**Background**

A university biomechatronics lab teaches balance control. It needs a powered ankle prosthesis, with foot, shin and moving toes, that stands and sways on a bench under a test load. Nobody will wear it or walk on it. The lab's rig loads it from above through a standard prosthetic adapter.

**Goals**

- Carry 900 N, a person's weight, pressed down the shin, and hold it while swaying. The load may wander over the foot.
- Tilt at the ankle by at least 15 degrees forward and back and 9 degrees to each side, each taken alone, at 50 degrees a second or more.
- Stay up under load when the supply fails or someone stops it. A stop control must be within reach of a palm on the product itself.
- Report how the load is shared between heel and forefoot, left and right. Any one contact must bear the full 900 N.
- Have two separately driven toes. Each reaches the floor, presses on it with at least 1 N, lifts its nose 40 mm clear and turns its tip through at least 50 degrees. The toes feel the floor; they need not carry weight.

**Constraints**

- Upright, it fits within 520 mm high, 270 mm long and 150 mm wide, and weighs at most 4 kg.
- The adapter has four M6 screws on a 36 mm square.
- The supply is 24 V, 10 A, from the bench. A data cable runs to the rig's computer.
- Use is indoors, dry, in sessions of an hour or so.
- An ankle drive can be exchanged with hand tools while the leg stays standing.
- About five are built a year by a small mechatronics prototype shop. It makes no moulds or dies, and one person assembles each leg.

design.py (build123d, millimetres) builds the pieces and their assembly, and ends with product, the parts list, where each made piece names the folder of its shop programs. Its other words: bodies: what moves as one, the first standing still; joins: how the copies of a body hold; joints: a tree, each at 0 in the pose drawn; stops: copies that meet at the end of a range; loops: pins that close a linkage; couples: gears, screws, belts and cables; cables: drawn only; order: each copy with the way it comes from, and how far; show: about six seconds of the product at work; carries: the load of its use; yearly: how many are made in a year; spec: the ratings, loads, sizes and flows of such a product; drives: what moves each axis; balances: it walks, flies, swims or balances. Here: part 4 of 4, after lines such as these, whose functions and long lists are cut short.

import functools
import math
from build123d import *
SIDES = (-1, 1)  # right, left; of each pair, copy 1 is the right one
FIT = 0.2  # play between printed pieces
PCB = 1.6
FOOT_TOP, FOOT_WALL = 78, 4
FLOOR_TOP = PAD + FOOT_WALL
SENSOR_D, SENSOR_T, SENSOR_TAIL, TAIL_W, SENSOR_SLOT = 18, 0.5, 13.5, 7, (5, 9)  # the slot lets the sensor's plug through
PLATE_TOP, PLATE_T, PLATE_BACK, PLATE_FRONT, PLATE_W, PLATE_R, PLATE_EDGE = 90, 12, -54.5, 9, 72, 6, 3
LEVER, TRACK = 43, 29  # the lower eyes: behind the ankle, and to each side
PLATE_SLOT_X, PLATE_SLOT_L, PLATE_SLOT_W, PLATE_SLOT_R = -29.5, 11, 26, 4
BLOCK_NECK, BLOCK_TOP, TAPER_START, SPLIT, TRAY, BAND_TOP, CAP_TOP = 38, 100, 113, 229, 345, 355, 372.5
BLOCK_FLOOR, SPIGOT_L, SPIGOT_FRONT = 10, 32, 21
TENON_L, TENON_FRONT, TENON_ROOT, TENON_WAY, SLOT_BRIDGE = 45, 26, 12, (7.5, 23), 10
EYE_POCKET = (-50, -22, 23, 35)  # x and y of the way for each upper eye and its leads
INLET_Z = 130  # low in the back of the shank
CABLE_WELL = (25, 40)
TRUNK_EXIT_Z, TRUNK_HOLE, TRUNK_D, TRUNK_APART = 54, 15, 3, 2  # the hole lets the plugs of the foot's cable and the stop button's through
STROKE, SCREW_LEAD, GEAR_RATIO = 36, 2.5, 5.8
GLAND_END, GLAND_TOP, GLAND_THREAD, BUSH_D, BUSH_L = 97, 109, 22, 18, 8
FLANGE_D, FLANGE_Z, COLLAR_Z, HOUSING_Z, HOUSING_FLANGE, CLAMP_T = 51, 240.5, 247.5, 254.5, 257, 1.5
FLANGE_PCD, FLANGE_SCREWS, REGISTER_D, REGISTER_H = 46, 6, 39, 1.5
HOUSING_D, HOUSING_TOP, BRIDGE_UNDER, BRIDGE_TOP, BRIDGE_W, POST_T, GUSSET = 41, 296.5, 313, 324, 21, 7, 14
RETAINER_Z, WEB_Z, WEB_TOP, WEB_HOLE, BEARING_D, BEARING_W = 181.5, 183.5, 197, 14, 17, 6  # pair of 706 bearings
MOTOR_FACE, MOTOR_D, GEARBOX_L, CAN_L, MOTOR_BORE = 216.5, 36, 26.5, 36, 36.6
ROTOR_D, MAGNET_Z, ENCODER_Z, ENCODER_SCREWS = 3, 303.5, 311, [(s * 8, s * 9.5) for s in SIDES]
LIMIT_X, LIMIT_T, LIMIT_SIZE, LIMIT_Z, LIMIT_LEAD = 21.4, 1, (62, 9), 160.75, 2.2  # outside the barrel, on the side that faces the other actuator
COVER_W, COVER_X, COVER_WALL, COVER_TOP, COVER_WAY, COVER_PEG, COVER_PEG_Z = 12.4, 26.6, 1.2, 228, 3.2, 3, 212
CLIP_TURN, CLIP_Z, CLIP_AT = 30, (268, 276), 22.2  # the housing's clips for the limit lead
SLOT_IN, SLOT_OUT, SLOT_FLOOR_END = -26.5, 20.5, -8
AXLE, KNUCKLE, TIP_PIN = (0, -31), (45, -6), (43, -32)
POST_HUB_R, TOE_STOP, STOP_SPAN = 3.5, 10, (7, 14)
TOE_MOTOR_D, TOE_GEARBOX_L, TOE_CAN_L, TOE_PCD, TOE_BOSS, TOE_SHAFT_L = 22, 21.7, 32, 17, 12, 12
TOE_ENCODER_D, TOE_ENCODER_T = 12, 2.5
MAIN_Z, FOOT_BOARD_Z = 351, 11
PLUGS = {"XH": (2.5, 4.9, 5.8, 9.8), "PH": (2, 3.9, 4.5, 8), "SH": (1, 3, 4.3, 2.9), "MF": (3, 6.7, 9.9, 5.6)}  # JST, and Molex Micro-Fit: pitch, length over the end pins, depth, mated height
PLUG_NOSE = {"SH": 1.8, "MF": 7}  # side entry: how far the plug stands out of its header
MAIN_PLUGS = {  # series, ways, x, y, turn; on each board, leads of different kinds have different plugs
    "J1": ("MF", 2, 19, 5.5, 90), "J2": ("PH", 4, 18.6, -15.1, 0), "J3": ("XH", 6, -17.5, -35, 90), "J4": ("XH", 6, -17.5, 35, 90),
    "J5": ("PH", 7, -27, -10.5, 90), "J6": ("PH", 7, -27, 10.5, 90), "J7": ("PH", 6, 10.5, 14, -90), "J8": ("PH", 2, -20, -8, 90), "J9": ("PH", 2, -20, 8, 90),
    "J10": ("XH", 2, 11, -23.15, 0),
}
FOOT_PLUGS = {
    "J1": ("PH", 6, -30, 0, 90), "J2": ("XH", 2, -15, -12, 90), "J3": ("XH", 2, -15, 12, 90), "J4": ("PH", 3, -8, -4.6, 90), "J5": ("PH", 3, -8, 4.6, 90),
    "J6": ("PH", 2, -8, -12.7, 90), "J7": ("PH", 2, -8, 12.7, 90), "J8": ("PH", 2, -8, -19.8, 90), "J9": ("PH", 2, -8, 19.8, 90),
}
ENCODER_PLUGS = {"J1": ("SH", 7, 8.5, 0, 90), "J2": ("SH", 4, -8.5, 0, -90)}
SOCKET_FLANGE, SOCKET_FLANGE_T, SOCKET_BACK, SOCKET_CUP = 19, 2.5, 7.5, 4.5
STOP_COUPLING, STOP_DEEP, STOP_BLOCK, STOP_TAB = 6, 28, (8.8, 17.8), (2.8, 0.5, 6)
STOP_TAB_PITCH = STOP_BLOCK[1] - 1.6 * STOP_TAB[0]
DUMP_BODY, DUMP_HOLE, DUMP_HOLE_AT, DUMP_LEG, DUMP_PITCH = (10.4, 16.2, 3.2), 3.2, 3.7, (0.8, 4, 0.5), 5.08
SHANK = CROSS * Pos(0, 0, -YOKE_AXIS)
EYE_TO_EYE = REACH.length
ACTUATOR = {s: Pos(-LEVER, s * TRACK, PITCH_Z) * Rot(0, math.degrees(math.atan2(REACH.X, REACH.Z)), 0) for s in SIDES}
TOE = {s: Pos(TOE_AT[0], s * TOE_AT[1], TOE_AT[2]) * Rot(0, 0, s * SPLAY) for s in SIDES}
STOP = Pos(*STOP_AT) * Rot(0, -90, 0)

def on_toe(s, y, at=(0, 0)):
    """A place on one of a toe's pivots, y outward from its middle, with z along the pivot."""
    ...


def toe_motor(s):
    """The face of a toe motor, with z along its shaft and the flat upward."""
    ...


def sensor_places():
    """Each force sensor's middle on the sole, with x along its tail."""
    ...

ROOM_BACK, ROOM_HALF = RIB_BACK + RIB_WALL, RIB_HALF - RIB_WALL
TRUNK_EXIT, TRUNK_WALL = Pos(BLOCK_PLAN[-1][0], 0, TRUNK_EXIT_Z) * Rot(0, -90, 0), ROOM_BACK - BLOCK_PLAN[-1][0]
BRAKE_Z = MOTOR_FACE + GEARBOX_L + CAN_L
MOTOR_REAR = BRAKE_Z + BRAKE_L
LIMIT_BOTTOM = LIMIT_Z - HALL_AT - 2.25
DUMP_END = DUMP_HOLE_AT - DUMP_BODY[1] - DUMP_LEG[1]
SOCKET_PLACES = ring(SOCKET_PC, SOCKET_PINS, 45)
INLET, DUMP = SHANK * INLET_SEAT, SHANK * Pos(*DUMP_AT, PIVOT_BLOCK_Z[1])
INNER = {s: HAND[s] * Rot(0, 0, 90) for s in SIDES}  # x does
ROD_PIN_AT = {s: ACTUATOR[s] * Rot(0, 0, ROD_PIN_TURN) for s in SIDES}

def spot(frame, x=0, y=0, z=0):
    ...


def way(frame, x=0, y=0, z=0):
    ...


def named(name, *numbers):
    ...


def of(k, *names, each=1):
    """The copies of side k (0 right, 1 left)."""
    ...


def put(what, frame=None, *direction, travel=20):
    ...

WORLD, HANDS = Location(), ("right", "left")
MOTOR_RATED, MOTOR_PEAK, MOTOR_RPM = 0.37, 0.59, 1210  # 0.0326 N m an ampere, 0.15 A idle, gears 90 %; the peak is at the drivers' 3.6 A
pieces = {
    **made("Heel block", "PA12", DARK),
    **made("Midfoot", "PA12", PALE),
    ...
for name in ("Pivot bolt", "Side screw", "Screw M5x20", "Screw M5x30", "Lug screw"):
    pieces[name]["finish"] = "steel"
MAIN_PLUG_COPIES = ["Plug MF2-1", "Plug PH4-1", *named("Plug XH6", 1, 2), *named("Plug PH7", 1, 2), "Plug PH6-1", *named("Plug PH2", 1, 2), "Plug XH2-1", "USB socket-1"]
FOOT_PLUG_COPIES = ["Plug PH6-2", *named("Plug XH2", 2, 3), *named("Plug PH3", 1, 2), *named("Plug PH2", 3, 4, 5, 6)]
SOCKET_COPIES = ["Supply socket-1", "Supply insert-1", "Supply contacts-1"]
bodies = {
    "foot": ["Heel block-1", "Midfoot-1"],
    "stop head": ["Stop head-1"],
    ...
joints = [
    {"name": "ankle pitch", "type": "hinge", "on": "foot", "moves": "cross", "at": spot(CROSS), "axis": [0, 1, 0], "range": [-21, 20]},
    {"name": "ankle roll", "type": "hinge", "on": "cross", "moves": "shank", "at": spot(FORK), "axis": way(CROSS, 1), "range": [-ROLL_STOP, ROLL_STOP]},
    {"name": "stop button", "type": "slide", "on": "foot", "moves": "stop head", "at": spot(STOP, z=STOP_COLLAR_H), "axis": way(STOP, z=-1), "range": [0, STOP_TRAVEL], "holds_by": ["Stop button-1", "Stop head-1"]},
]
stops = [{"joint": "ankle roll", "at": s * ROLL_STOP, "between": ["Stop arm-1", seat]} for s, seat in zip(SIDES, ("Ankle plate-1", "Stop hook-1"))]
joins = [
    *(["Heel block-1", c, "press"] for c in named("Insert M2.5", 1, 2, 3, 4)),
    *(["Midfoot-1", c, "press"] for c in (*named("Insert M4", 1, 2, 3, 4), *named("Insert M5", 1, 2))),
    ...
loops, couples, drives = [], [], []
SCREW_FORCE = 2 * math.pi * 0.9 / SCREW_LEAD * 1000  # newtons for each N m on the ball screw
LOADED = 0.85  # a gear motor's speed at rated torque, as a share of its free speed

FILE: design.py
for k, (s, hand) in enumerate(zip(SIDES, HANDS)):
    act, toe = ACTUATOR[s], on_toe(s, 0)
    bodies |= {
        f"{hand} barrel": [*of(k, "Barrel", "Web pin", "Collar", "Motor housing", "Motor O-ring", "Guide tube", "Gland", "Rod bush", "Rod O-ring", "Liner", "Limit board", "Limit cover", "Retainer", "Bell", "Ankle motor", "Ankle brake",
                               "Encoder board", "Plug SH7", "Plug SH4", "Upper eye", "Eye nut", "Jam nut M6"), f"Washer M6-{4 + k}", *of(k, "Encoder screw", "Bearing outer ring", "Flange clamp", each=2), *of(k, "Motor screw", each=4),
                           *of(k, "Flange screw", each=FLANGE_SCREWS)],
        f"{hand} rod": [*of(k, "Rod", "Rod adapter", "Rod pin", "Eye stud", "Lower eye", "Ball nut", "Guide shoe", "Limit magnet"), *of(k, "Jam nut M4", each=2)],
        f"{hand} screw": [*of(k, "Ball screw", "Bearing nut", "Tip guide", "Tip clip", "Coupling", "Coupling screw", "Ankle motor shaft"), *of(k, "Bearing inner ring", each=2)],
        f"{hand} rotor": of(k, "Ankle motor rotor", "Encoder magnet"),
        f"{hand} crank": [*of(k, "Crank", "Crank pin", "Toe shaft", "Toe encoder rotor"), *named("Mitre gear", 2 * k + 2), *named("Gear screw", 2 * k + 2), *of(k, "E-clip", each=3)],
        f"{hand} pinion": [*of(k, "Toe motor shaft"), *named("Mitre gear", 2 * k + 1), *named("Gear screw", 2 * k + 1)],
        f"{hand} tip": of(k, "Toe tip", "Tip pin"),
        f"{hand} rockers": [*of(k, "Rocker", each=2), *of(k, "Knuckle pin")],
    }
    joints += [
        {"name": f"{hand} eye", "type": "ball", "on": "shank", "moves": f"{hand} barrel", "at": spot(act, z=EYE_TO_EYE), "axis": way(act, z=1), "range": {"tilt": [-3, 3], "lean": [-3, 3], "turn": [-10, 10]}},  # the rod end swings further; the linkage uses under 1 degree
        {"name": f"{hand} stroke", "type": "slide", "on": f"{hand} barrel", "moves": f"{hand} rod", "at": spot(act, z=GLAND_TOP), "axis": way(act, z=-1), "range": [-STROKE / 2, STROKE / 2]},
        {"name": f"{hand} screw", "type": "hinge", "on": f"{hand} barrel", "moves": f"{hand} screw", "at": spot(act, z=WEB_Z + BEARING_W), "axis": way(act, z=1)},
        {"name": f"{hand} rotor", "type": "hinge", "on": f"{hand} barrel", "moves": f"{hand} rotor", "at": spot(act, z=BRAKE_Z - CAN_L / 2), "axis": way(act, z=1)},
        {"name": f"{hand} toe", "type": "hinge", "on": "foot", "moves": f"{hand} crank", "at": spot(toe), "axis": way(TOE[s], y=1), "range": [-19, TOE_STOP]},
        {"name": f"{hand} pinion", "type": "hinge", "on": "foot", "moves": f"{hand} pinion", "at": spot(toe_motor(s)), "axis": way(TOE[s], 1)},
        {"name": f"{hand} tip", "type": "hinge", "on": f"{hand} crank", "moves": f"{hand} tip", "at": spot(on_toe(s, 0, TIP_PIN)), "axis": way(TOE[s], y=1)},
        {"name": f"{hand} rockers", "type": "hinge", "on": "foot", "moves": f"{hand} rockers", "at": spot(on_toe(s, 0, AXLE)), "axis": way(TOE[s], y=1)},
    ]
    stops.append({"joint": f"{hand} toe", "at": TOE_STOP, "between": [*of(k, "Crank"), f"Toe post-{2 * k + 1}"]})
    loops += [
        {"between": [f"{hand} rod", "foot"], "type": "ball", "at": spot(act), "axis": [0, 1, 0]},
        {"between": [f"{hand} rockers", f"{hand} tip"], "at": spot(on_toe(s, 0, KNUCKLE)), "axis": way(TOE[s], y=1)},
    ]
    couples += [
        {"follows": f"{hand} screw", "drive": f"{hand} stroke", "ratio": 360 / SCREW_LEAD, "between": of(k, "Ball screw", "Ball nut"), "unit": True},
        {"follows": f"{hand} rotor", "drive": f"{hand} screw", "ratio": GEAR_RATIO, "between": of(k, "Ankle motor rotor", "Ankle motor shaft"), "unit": True},
        {"follows": f"{hand} pinion", "drive": f"{hand} toe", "ratio": -s, "between": of(k, "Mitre gear", each=2)},
    ]
    drives += [
        {"joint": f"{hand} stroke", "by": of(k, "Ankle motor", "Ankle motor rotor"), "rated": round(MOTOR_RATED * SCREW_FORCE), "peak": round(MOTOR_PEAK * SCREW_FORCE), "speed": round(LOADED * MOTOR_RPM / 60 * SCREW_LEAD),
         "brake": True},  # its springs set the brake whenever the motor rail is off; it holds 2.0 kN on the rod
        {"joint": f"{hand} toe", "by": of(k, "Toe motor", "Toe motor shaft"), "rated": 0.24, "peak": 0.38, "speed": round(LOADED * 90 * 6), "brake": False},
    ]
    joins += [
        *([*of(k, a, b), how] for a, b, how in (
            ("Barrel", "Web pin", "press"), ("Gland", "Rod bush", "press"), ("Limit cover", "Limit board", "glue"), ("Barrel", "Limit cover", "glue"), ("Ankle motor rotor", "Encoder magnet", "glue"),
            ("Toe shaft", "Crank pin", "press"), ("Ball nut", "Guide shoe", "glue"), ("Guide shoe", "Limit magnet", "glue"), ("Rod", "Rod pin", "press"), ("Toe tip", "Tip pin", "glue"),
            ("Encoder board", "Plug SH7", "solder"), ("Encoder board", "Plug SH4", "solder"))),
        *(["Midfoot-1", c, "glue"] for c in of(k, "Outer bush", "Inner bush", "Toe encoder")),
        *([*of(k, "Motor holder"), c, "press"] for c in of(k, "Insert M3", each=2)),
        *([*of(k, "Knuckle pin"), c, "glue"] for c in of(k, "Rocker", each=2)),
    ]


def toe_steps(k):
    s, hand = SIDES[k], HANDS[k]
    toe, out = TOE[s], on_toe(s, 0)
    return [
        put(of(k, "Inner bush"), out, 0, 0, 1, travel=6),
        {"group": f"{hand} toe drive", "steps": [
            put(of(k, "Motor holder")), put(of(k, "Insert M3", each=2), toe, 0, 0, -1), put(of(k, "Toe motor", "Toe motor shaft"), toe, -1, travel=40), put(of(k, "Toe motor screw", each=2), toe, 1),
            put(named("Mitre gear", 2 * k + 1), toe, 1), put(named("Gear screw", 2 * k + 1), toe, 0, 0, 1)]},
        put([f"@{hand} toe drive"], toe, 1, travel=100),
        put(of(k, "Screw M3x8", each=2), toe, 0, 0, -1),
        put(of(k, "Toe encoder", "Toe encoder rotor"), toe, 1, travel=30),
        put(named("Mitre gear", 2 * k + 2), toe, 1, travel=30),
        put(of(k, "Toe post", each=2), toe, 1, travel=30),
        {"group": f"{hand} linkage", "steps": [
            put(of(k, "Toe tip")), put(of(k, "Crank"), toe, -1), put(of(k, "Tip pin"), out, 0, 0, 1, travel=30), put(of(k, "Knuckle pin"), out, 0, 0, 1, travel=40),
            put(named("Rocker", 2 * k + 1), toe, 0, -1), put(named("Rocker", 2 * k + 2), toe, 0, 1)]},
        put([f"@{hand} linkage"], toe, 1, travel=40),
        put(of(k, "Toe axle"), out, 0, 0, 1, travel=70),
        put(of(k, "Axle clip"), toe, 1),
        put(of(k, "Toe shaft"), out, 0, 0, 1, travel=70),
        put(of(k, "Crank pin"), toe, 0, 0, 1, travel=12),
        put(of(k, "Outer bush"), out, 0, 0, 1),
        put(of(k, "E-clip", each=3), toe, 1),
        put(named("Gear screw", 2 * k + 2), toe, 1),
    ]


def actuator_steps(k):
    act, inner, hand = ACTUATOR[SIDES[k]], INNER[SIDES[k]], HANDS[k]
    above = lambda what, travel=30: put(what, act, 0, 0, 1, travel=travel)
    below = lambda what, travel=30: put(what, act, 0, 0, -1, travel=travel)
    bearing = lambda n: [*named("Bearing inner ring", 2 * k + n), *named("Bearing outer ring", 2 * k + n)]
    return [
        put(of(k, "Barrel")),
        above(of(k, "Web pin"), 70),
        {"group": f"{hand} spindle", "steps": [
            put(of(k, "Ball screw", "Ball nut")), above(of(k, "Guide shoe"), 70), put(of(k, "Limit magnet"), inner, 1), below(of(k, "Tip guide")), put(of(k, "Tip clip"), act, -1), above(of(k, "Retainer")), above(bearing(1)), above(bearing(2)), above(of(k, "Bearing nut"))]},
        below([f"@{hand} spindle"], 70),
        above(of(k, "Bell"), 60),
        {"group": f"{hand} motor", "steps": [
            put(of(k, "Ankle motor", "Ankle brake", "Ankle motor shaft", "Ankle motor rotor")), below(of(k, "Coupling")), put(of(k, "Coupling screw"), act, 1), above(of(k, "Encoder magnet"))]},
        above([f"@{hand} motor"], 60),
        below(of(k, "Motor screw", each=4), 90),
        below(of(k, "Liner"), 80),
        below(of(k, "Rod"), 40),
        below(of(k, "Guide tube"), 110),
        {"group": f"{hand} gland", "steps": [put(of(k, "Gland")), above(of(k, "Rod O-ring")), above(of(k, "Rod bush"))]},
        below([f"@{hand} gland"], 70),
        below(of(k, "Rod adapter")),
        put(of(k, "Rod pin"), ROD_PIN_AT[SIDES[k]], 1),
        below(of(k, "Eye stud")), below(named("Jam nut M4", 2 * k + 2)), below(named("Jam nut M4", 2 * k + 1)), below(of(k, "Lower eye", "Lower eye ball")),
        {"group": f"{hand} collar", "steps": [put(of(k, "Collar")), above(of(k, "Motor O-ring"))]},
        above([f"@{hand} collar"], 65),
        {"group": f"{hand} housing", "steps": [
            put(of(k, "Motor housing")),
            {"put": of(k, "Eye nut"), "path": [way(act, z=-8), way(act, 30)]},
            above(named("Washer M6", 4 + k)),
            {"group": f"{hand} eye", "steps": [put(of(k, "Upper eye", "Upper eye ball")), below(of(k, "Jam nut M6"))]},
            above([f"@{hand} eye"]),
            {"group": f"{hand} encoder", "steps": [put(of(k, "Encoder board")), below(of(k, "Plug SH7", "Plug SH4"))]},
            put([f"@{hand} encoder"], act, 1, travel=35),
            below(of(k, "Encoder screw", each=2), 65)]},
        above([f"@{hand} housing"], 60),
        put(named("Flange clamp", 2 * k + 1), act, 0, 1, travel=30), put(named("Flange clamp", 2 * k + 2), act, 0, -1, travel=30),
        above(of(k, "Flange screw", each=FLANGE_SCREWS), 20),
        {"group": f"{hand} limit switches", "steps": [put(of(k, "Limit cover")), put(of(k, "Limit board"), inner, -1)]},
        put([f"@{hand} limit switches"], inner, 1),
    ]


UP, DOWN = (WORLD, 0, 0, 1), (WORLD, 0, 0, -1)
order = [
    put(["Heel block-1"]),
    put(named("Insert M2.5", 1, 2, 3, 4), *UP, travel=10),
    put(["Heel nut-1"], WORLD, 1, travel=14),
    put(named("Force sensor", 1, 2), *DOWN), put(named("Sole puck", 1, 2), *DOWN), put(named("Puck tread", 1, 2), *DOWN), put(["Heel pad-1"], *DOWN),
    {"group": "foot board", "steps": [put(["Foot board-1"]), put(FOOT_PLUG_COPIES, *UP)]},
    {"put": ["@foot board"], "path": [[0, 0, 16], [85, 0, 0]]},
    put(named("Board screw", 1, 2, 3, 4), *UP, travel=10),
    put(["Stop button-1", "Stop head-1"], WORLD, -1), put(["Stop nut-1"], WORLD, 1), put(["Stop contacts-1"], WORLD, 1),
    {"group": "forefoot", "steps": [
        put(["Midfoot-1"]), put(named("Insert M4", 1, 2, 3, 4), *DOWN), put(named("Insert M5", 1, 2), *UP), put(named("Force sensor", 3, 4), *DOWN), *toe_steps(0), *toe_steps(1),
        put(named("Sole puck", 3, 4), *DOWN), put(named("Puck tread", 3, 4), *DOWN), put(["Forefoot pad-1"], *DOWN)]},
    {"put": ["@forefoot"], "path": [[2, 0, 2], [60, 0, 0]]},  # all the foot's leads are plugged while its halves stand apart; their loops then fold into the heel
    put(named("Heel screw", 1, 2, 3, 4), *DOWN),
    {"group": "ankle", "steps": [
        put(["Ankle plate-1"]),
        put(["Heel spacer-1"], WORLD, 0, -1), put(["Heel spacer-2"], WORLD, 0, 1),
        {"group": "universal joint", "steps": [
            put(["Yoke-1"]), put(["Clocking pin-1"], WORLD, 1),
            put(["Pitch bush-1"], WORLD, 0, -1), put(["Pitch bush-2"], WORLD, 0, 1),
            put(["Cross block-1"], *UP), put(["Ankle pin-1"], WORLD, 0, 1),
            {"group": "fork", "steps": [put(["Upper yoke-1"]), put(["Roll bush-1"], SHANK, -1), put(["Roll bush-2"], SHANK, 1)]},
            put(["@fork"], SHANK, 0, 0, 1), put(["Roll pin-1"], SHANK, 1)]},
        put(["@universal joint"], *UP, travel=28), put(["Washer M8-1"], *DOWN), put(["Nut M8-1"], *DOWN)]},
    put(["@ankle"], *UP),
    put([*named("Screw M5x20", 1, 2), "Screw M5x30-1"], *UP, travel=35),
    {"group": "block", "steps": [
        put(["Lower block-1"]), put(named("Insert M5", 3, 4), SHANK, 0, 0, 1), put(["Cable bush-1"], SHANK, -1, travel=10),
        put(["Stop arm-1"], SHANK, 0, 0, -1, travel=50), put(["Washer M5-1"], SHANK, 0, 0, 1, travel=25), put(["Arm screw-1"], SHANK, 0, 0, 1, travel=45)]},
    put(["@block"], SHANK, 0, 0, 1, travel=30),
    put(["Washer M6-3"], SHANK, 0, 0, 1, travel=70), put(["Yoke screw-1"], SHANK, 0, 0, 1, travel=80),
    put(["Stop hook-1"], WORLD, 0, 1), put(named("Hook screw", 1, 2), WORLD, 0, 1),
    {"group": "shin", "steps": [put(["Lower shank-1"]), {"put": SOCKET_COPIES, "path": [way(SHANK, 13), way(SHANK, z=115)]}, put(["Supply nut-1"], SHANK, -1)]},
    put(["@shin"], SHANK, 0, 0, 1, travel=40),
    put(named("Screw M5x20", 3, 4), SHANK, 0, 0, 1, travel=25),
    {"group": "calf", "steps": [
        put(["Upper shank-1"]),
        put(["Insert M5-5"], SHANK, 0, -1), put(["Insert M5-6"], SHANK, 0, 1), put(named("Insert M3", 5, 6), SHANK, -1), put(named("Insert M2.5", 5, 6, 7), SHANK, 0, 0, 1),
        put(named("Seat nut", 1, 2), SHANK, -1), put(["Pivot block-1", *named("Adapter bush", 1, 2)], SHANK, 0, 0, 1, travel=45),
        put(["Web plate-1"], SHANK, 0, 0, -1), put(["Block screw-1"], SHANK, 0, 0, -1, travel=50), put(["Braking resistor-1"], SHANK, 0, 0, 1), put(["Resistor screw-1"], SHANK, 0, 0, 1),
        *(step for k, (s, hand) in enumerate(zip(SIDES, HANDS)) for step in (
            {"group": f"{hand} actuator", "steps": actuator_steps(k)}, put([f"@{hand} actuator"], ACTUATOR[s], 0, 0, -1, travel=30),
            put(of(k, "Outer sleeve"), SHANK, 0, s, travel=30), put(of(k, "Washer M6"), SHANK, 0, s), put(of(k, "Pivot bolt"), SHANK, 0, s, travel=50)))]},
    put(["@calf"], SHANK, 0, 0, 1, travel=50),
    put(["Side screw-1"], SHANK, 0, -1, travel=45), put(["Side screw-2"], SHANK, 0, 1, travel=45),
    put(["Lug screw-1"], WORLD, 0, -1, travel=25), put(["Lug screw-2"], WORLD, 0, 1, travel=25),
    {"group": "main board", "steps": [put(["Main board-1"]), put(MAIN_PLUG_COPIES, SHANK, 0, 0, 1)]},
    put(["@main board"], SHANK, 0, 0, 1, travel=25),
    put(named("Board screw", 5, 6, 7), SHANK, 0, 0, 1),
    {"group": "cap", "steps": [put(["Cap-1"]), put(["Light pipe-1"], SHANK, 0, 0, 1)]},
    put(["@cap"], SHANK, 0, 0, 1, travel=25),
    put(named("Screw M3x8", 5, 6), SHANK, -1),
]


def lead(d, finish, *runs):
    """A cable through runs of (body, frame, points in that frame)."""
    stops = [(body, Vector(spot(frame, *p))) for body, frame, points in runs for p in points]
    ahead = [(b[1] - a[1]).normalized() for a, b in zip(stops, stops[1:])]
    heads = [ahead[0], *((a + b).normalized() for a, b in zip(ahead, ahead[1:])), ahead[-1]]
    return {"d": d, "finish": finish, "through": [[body, list(at), list(head)] for (body, at), head in zip(stops, heads)]}


def into(plugs, name, board_z, dx=0, dy=0):
    """The last two points of a lead that comes down into a plug."""
    series, _, x, y, _ = plugs[name]
    top = board_z + PCB + PLUGS[series][3]
    return [(x + dx, y + dy, top + 0.5), (x + dx, y + dy, top)]


def across_to(name, pole):
    """The last points of a wire that rises from the well into an outer way of a side-entry plug of the main board."""
    series, ways, x, y, _ = MAIN_PLUGS[name]
    pitch, _, depth, height = PLUGS[series]
    x, y, z = x + depth / 2 + PLUG_NOSE[series], y + pole * pitch * (ways - 1) / 2, MAIN_Z + PCB + height / 2
    return [(WELL_X + 4.5, 0.7 * y, TRAY), (x + 5.5, 0.8 * y, z - 5), (x + 0.5, y, z), (x, y, z)]


# Rails
#   24 V      outside supply, 10 A, by the screw-locking socket to main board J1 and its 10 A fuse; all four motors at their peak and both brakes draw 8.5 A
#   VM 24 V   from the fuse through the MOSFET Q3, which only the stop button's first contact turns on: both ankle bridges, 3.6 A peak each, and the foot by a 2 A fuse and J7
#   VB 24 V   from a 1 A fuse through the stop button's second contact: both brakes, 0.2 A each, and nothing else, so no motor can feed it once the button is down
#   braking   comparator U6 and MOSFET Q4 put the 10 ohm resistor across VM from 26.5 V down to 25.9, by J10 and without the controller: 70 W, 2.6 A; the pivot block leads its heat into the rig's adapter
#   3.3 V     a 1 A converter on each of the two boards, fed ahead of the stop button (the foot's by a 0.5 A fuse): controllers, inertial units, encoders, Hall switches
#   12 V      converter on the foot board, from VM, 2 A: both toe bridges, 0.72 A peak each
# Motors and sensors
#   ankle motors        three-phase bridges DRV8316 U3, U4 of the main board, by J3, J4, two 3 A contacts to a phase
#   ankle brakes        MOSFETs Q1, Q2 of the main board, by J8, J9; released only while VB is on and the controller drives them, and set again when it stands still or faults, or before a motor gets too hot
#   ankle encoders      absolute within a turn; encoder boards, by their J1 to the main board's J5, J6, each on a serial port of its own; the count of turns is kept while the brakes hold
#   limit switches      limit boards, by the encoder boards' J2 and the same cable: one line for both ends, about 1.5 mm ahead of the stops, and one for mid-stroke, which checks the count in the upright pose
#   stop button         in the heel, by a four-core cable of its own to main board J2; it cuts VM and VB, so all four motors lose their supply and both brakes set; the controller senses both, and waits for a new start
#   rig's computer      USB-C socket J11 of the main board: commands, logs and firmware, the foot's by the serial pair; its sideband pins carry the debug port
#   toe motors          DRV8871 U3, U4 of the foot board, by J2, J3
#   toe encoders        foot board J4, J5, to the controller's converter inputs
#   force sensors       foot board J6 to J9, likewise
#   foot to shank       one cable from main board J7 to foot board J1: 24 V, VM, two grounds and a serial pair
# The trunk, the stop button's, the motors' and brakes' and the grey leads are sheathed cables of two to seven cores, each drawn as one
POLES = ((-1, "red rubber"), (1, "black rubber"))
WELL_X, EYE_WAY_X = sum(CABLE_WELL) / 2, EYE_POCKET[1] - 3
STOP_TAB_AT = (-STOP_BLOCK[0] / 2, STOP_TAB_PITCH / 2, -STOP_DEEP - STOP_TAB[2])


def down_the_shank(s):
    """The way of a cable to the foot, from the well in the tray through the rib and the cable bush."""
    y = s * TRUNK_APART
    return [(WELL_X, y - 3.5, 354), (WELL_X, y - 3.5, 340), (WELL_X, y - 3, 290), (17.5, y, SPLIT + 22), (17, y, SPLIT), (17, y, SPLIT - TENON_L), (14, y, INLET_Z), (6, y, BLOCK_TOP - SPIGOT_L + 6),
            (-3, y, TRUNK_EXIT_Z + 3), (ROOM_BACK + 1, y, TRUNK_EXIT_Z), (ROOM_BACK - TRUNK_WALL - 2, y, TRUNK_EXIT_Z), (-27, y + 3, TRUNK_EXIT_Z - 4)]


cables = [  # the loops in the heel pay out the 13 mm that full pitch and roll draw through the slot
    lead(TRUNK_D, "black rubber", ("shank", SHANK, [*into(MAIN_PLUGS, "J7", MAIN_Z)[::-1], (16, 8, 366), (27, 0, 363.5), *down_the_shank(1)]),
         ("foot", WORLD, [(-30, 11, 118), (PLATE_SLOT_X, 10.5, PLATE_TOP + 4), (PLATE_SLOT_X, 10.5, FOOT_TOP - 2), (-31, 2, 63), (-30, -20, 55), (-32, -19, 42), (-30, -3, 34), *into(FOOT_PLUGS, "J1", FOOT_BOARD_Z)])),
    lead(TRUNK_D, "black rubber", ("shank", SHANK, [*into(MAIN_PLUGS, "J2", MAIN_Z)[::-1], (21, -11.5, 365), (28, -6, 362), *down_the_shank(-1)]),
         ("foot", WORLD, [(-28, 7, 118), (PLATE_SLOT_X + 3, 7.5, PLATE_TOP + 4), (PLATE_SLOT_X + 3, 7.5, FOOT_TOP - 2), (-25, 11, 62), (-25, 23, 57), (-15, 24, 52), (-11, 24.5, 43)]),
         ("foot", STOP, [(*STOP_TAB_AT[:2], STOP_TAB_AT[2] - 1), STOP_TAB_AT])),
]
for t, colour in POLES:
    cup, pin, leg = ROOM_BACK + SOCKET_BACK + SOCKET_CUP, SOCKET_PLACES[0][0], t * DUMP_PITCH / 2
    cables += [
        lead(1.8, colour, ("shank", SHANK, [(cup, t * pin, INLET_Z + pin), (cup + 1, t * pin, INLET_Z + pin), (9, 3.5 * t, INLET_Z + 12), (12, 3.5 * t, SPLIT - TENON_L), (12, 3.5 * t, SPLIT + TENON_ROOT + 2), (WELL_X - 4, 4.5 + 1.5 * t, 305), *across_to("J1", t)])),
        lead(1.3, "white rubber", ("shank", DUMP, [(leg, DUMP_END, DUMP_BODY[2] / 2), (leg, DUMP_END - 0.5, DUMP_BODY[2] / 2), (leg + 2, DUMP_END - 2, 5.5), (leg + 3, DUMP_END + 5, 7.5)]),
             ("shank", SHANK, [(-29, -t, 365.8 + 0.7 * t), (-8, -3, 365.8 + 0.7 * t), (-0.5, -12, 365.8 + 0.7 * t), (1, -21, 365.8 + 0.7 * t), (7.5 + t, -23, 366.2 + 0.7 * t), *into(MAIN_PLUGS, "J10", MAIN_Z, dx=1.25 * t)])),
    ]
for k, (s, hand) in enumerate(zip(SIDES, HANDS)):
    barrel, act, socket_z = f"{hand} barrel", ACTUATOR[s], ENCODER_Z - PCB - PLUGS["SH"][3] / 2
    socket_x = ENCODER_PLUGS["J1"][2] + PLUGS["SH"][2] / 2 + PLUG_NOSE["SH"]
    heel, ball = (tuple((place * Pos(SENSOR_TAIL, 0, SENSOR_T)).position) for place in sensor_places()[k::2])
    clip = (-CLIP_AT * math.sin(math.radians(CLIP_TURN)), -s * CLIP_AT * math.cos(math.radians(CLIP_TURN)))
    in_cover = COVER_X - COVER_WALL - LIMIT_LEAD / 2 - FIT
    through_tray = lambda y: [(EYE_WAY_X, s * (TRACK + y), TRAY), (EYE_WAY_X, s * (TRACK + y), 358)]
    for t, colour in POLES:
        cables.append(lead(1.2, colour, ("foot", toe_motor(s), [(7 * t, 0, -TOE_GEARBOX_L - TOE_CAN_L - 5), (7 * t, 0, -TOE_GEARBOX_L - TOE_CAN_L - 7)]),
                           ("foot", WORLD, [(-12, s * 10 + t, 52 + 2 * t), (-22, s * 6.5 + t, 50 + t), (-22, s * 6.5 + t, 37), (-16, s * 11 + t, 29), *into(FOOT_PLUGS, f"J{2 + k}", FOOT_BOARD_Z, dy=1.25 * t)])))
    cables += [
        lead(2.6, "black rubber", (barrel, act, [(MOTOR_D / 2 - 0.6, 0, BRAKE_Z), (MOTOR_D / 2 - 0.6, 0, HOUSING_TOP + 1), (17.5, s * 5.5, 310), (16, s * 4.5, BRIDGE_TOP)]),
             ("shank", SHANK, [*through_tray(3), (-22.5, s * 33.5, 366.5), *into(MAIN_PLUGS, f"J{3 + k}", MAIN_Z)])),
        lead(2, "black rubber", (barrel, act, [(13, -s * 5, MOTOR_REAR), (13, -s * 5, HOUSING_TOP + 1), (15.5, -s * 6.5, 310), (15.5, -s * 4.5, BRIDGE_TOP)]),
             ("shank", SHANK, [*through_tray(-3), (-22.5, s * 20, 365.5), (-20.3, s * 12, 366), *into(MAIN_PLUGS, f"J{8 + k}", MAIN_Z)])),
        lead(2.4, "grey rubber", (barrel, act, [(socket_x, 0, socket_z), (socket_x + 0.5, 0, socket_z), (18, 0, 314), (16.5, 0, BRIDGE_TOP + 2)]),
             ("shank", SHANK, [*through_tray(0), (-26.5, s * 23, 366), (-27, s * 15, 366.3), *into(MAIN_PLUGS, f"J{5 + k}", MAIN_Z)])),
        lead(LIMIT_LEAD, "grey rubber", (barrel, INNER[s], [(LIMIT_X + LIMIT_T + LIMIT_LEAD / 2, 0, LIMIT_BOTTOM + LIMIT_SIZE[0] - 12), (in_cover, COVER_WAY, LIMIT_BOTTOM + LIMIT_SIZE[0] - 1), (in_cover, COVER_WAY, COVER_TOP)]),
             (barrel, act, [(-5, -s * 26.6, FLANGE_Z), (-8, -s * 26, HOUSING_FLANGE + 1), (*clip, CLIP_Z[0]), (*clip, CLIP_Z[1]), (-16, -s * 16.5, 292), (-19.5, -s * 6, 304), (-socket_x - 0.5, 0, socket_z), (-socket_x, 0, socket_z)])),
        lead(1.5, "grey rubber", ("foot", TOE[s], [(x, s * (SLOT_IN + 1.25), z) for x, z in ((-TOE_ENCODER_D / 2 - 2, 0), (-12, -1), (-26, -11), (-40, -16))]),
             ("foot", WORLD, [(15, s * 4, 24), (-2, s * 2, 31), (-12, s * 2, 46), (-21, s * 3, 40), (-11, s * 4.5, 29), *into(FOOT_PLUGS, f"J{4 + k}", FOOT_BOARD_Z)])),
        lead(1.5, "grey rubber", ("foot", WORLD, [heel, (heel[0] + 0.3, heel[1], FLOOR_TOP - 1), (-37, s * 9, FLOOR_TOP + 2), (-3, s * 8.5, FLOOR_TOP + 2), (4, s * 10, 17), (-2, s * 12, 26), *into(FOOT_PLUGS, f"J{6 + k}", FOOT_BOARD_Z)])),
        lead(1.5, "grey rubber", ("foot", WORLD, [ball, (ball[0], s * 39.5, FLOOR_TOP + 4), (37, s * 36, 24), (30, s * 32, 30), (8, s * 29, 31), (-10, s * 30, 49), (-21, s * 30.5, 42), (-11, s * 24, 28), *into(FOOT_PLUGS, f"J{8 + k}", FOOT_BOARD_Z)])),
    ]

product = {
    "name": "Self-balancing biomechatronic foot",
    "yearly": 5,
    "pieces": pieces,
    "bodies": bodies,
    "joins": joins,
    "joints": joints,
    "stops": stops,
    "loops": loops,
    "couples": couples,
    "drives": drives,
    "cables": cables,
    "order": order,
    "balances": True,
    "carries": [{"on": ["Pivot block-1", *named("Adapter bush", 1, 2)], "newtons": 900}],  # a body's weight, put on by a test rig through an adapter on the four metal seats; it stands and sways, and isn't made for walking
    "show": [
        {"move": {"right stroke": -7, "left stroke": -7, "right toe": -18, "left toe": -18}, "seconds": 1},
        {"move": {"right stroke": 14, "left stroke": 14, "right toe": 4, "left toe": 4}, "seconds": 1.6},
        {"move": {"right stroke": 4.5, "left stroke": -4.5, "right toe": 4, "left toe": -12}, "seconds": 1.2},
        {"move": {"right stroke": -4.5, "left stroke": 4.5, "right toe": -12, "left toe": 4}, "seconds": 1.2},
        {"move": {"right stroke": 0, "left stroke": 0, "right toe": 0, "left toe": 0}, "seconds": 1},
    ],
    "spec": {"grams": 2950, "volts": 24},
}
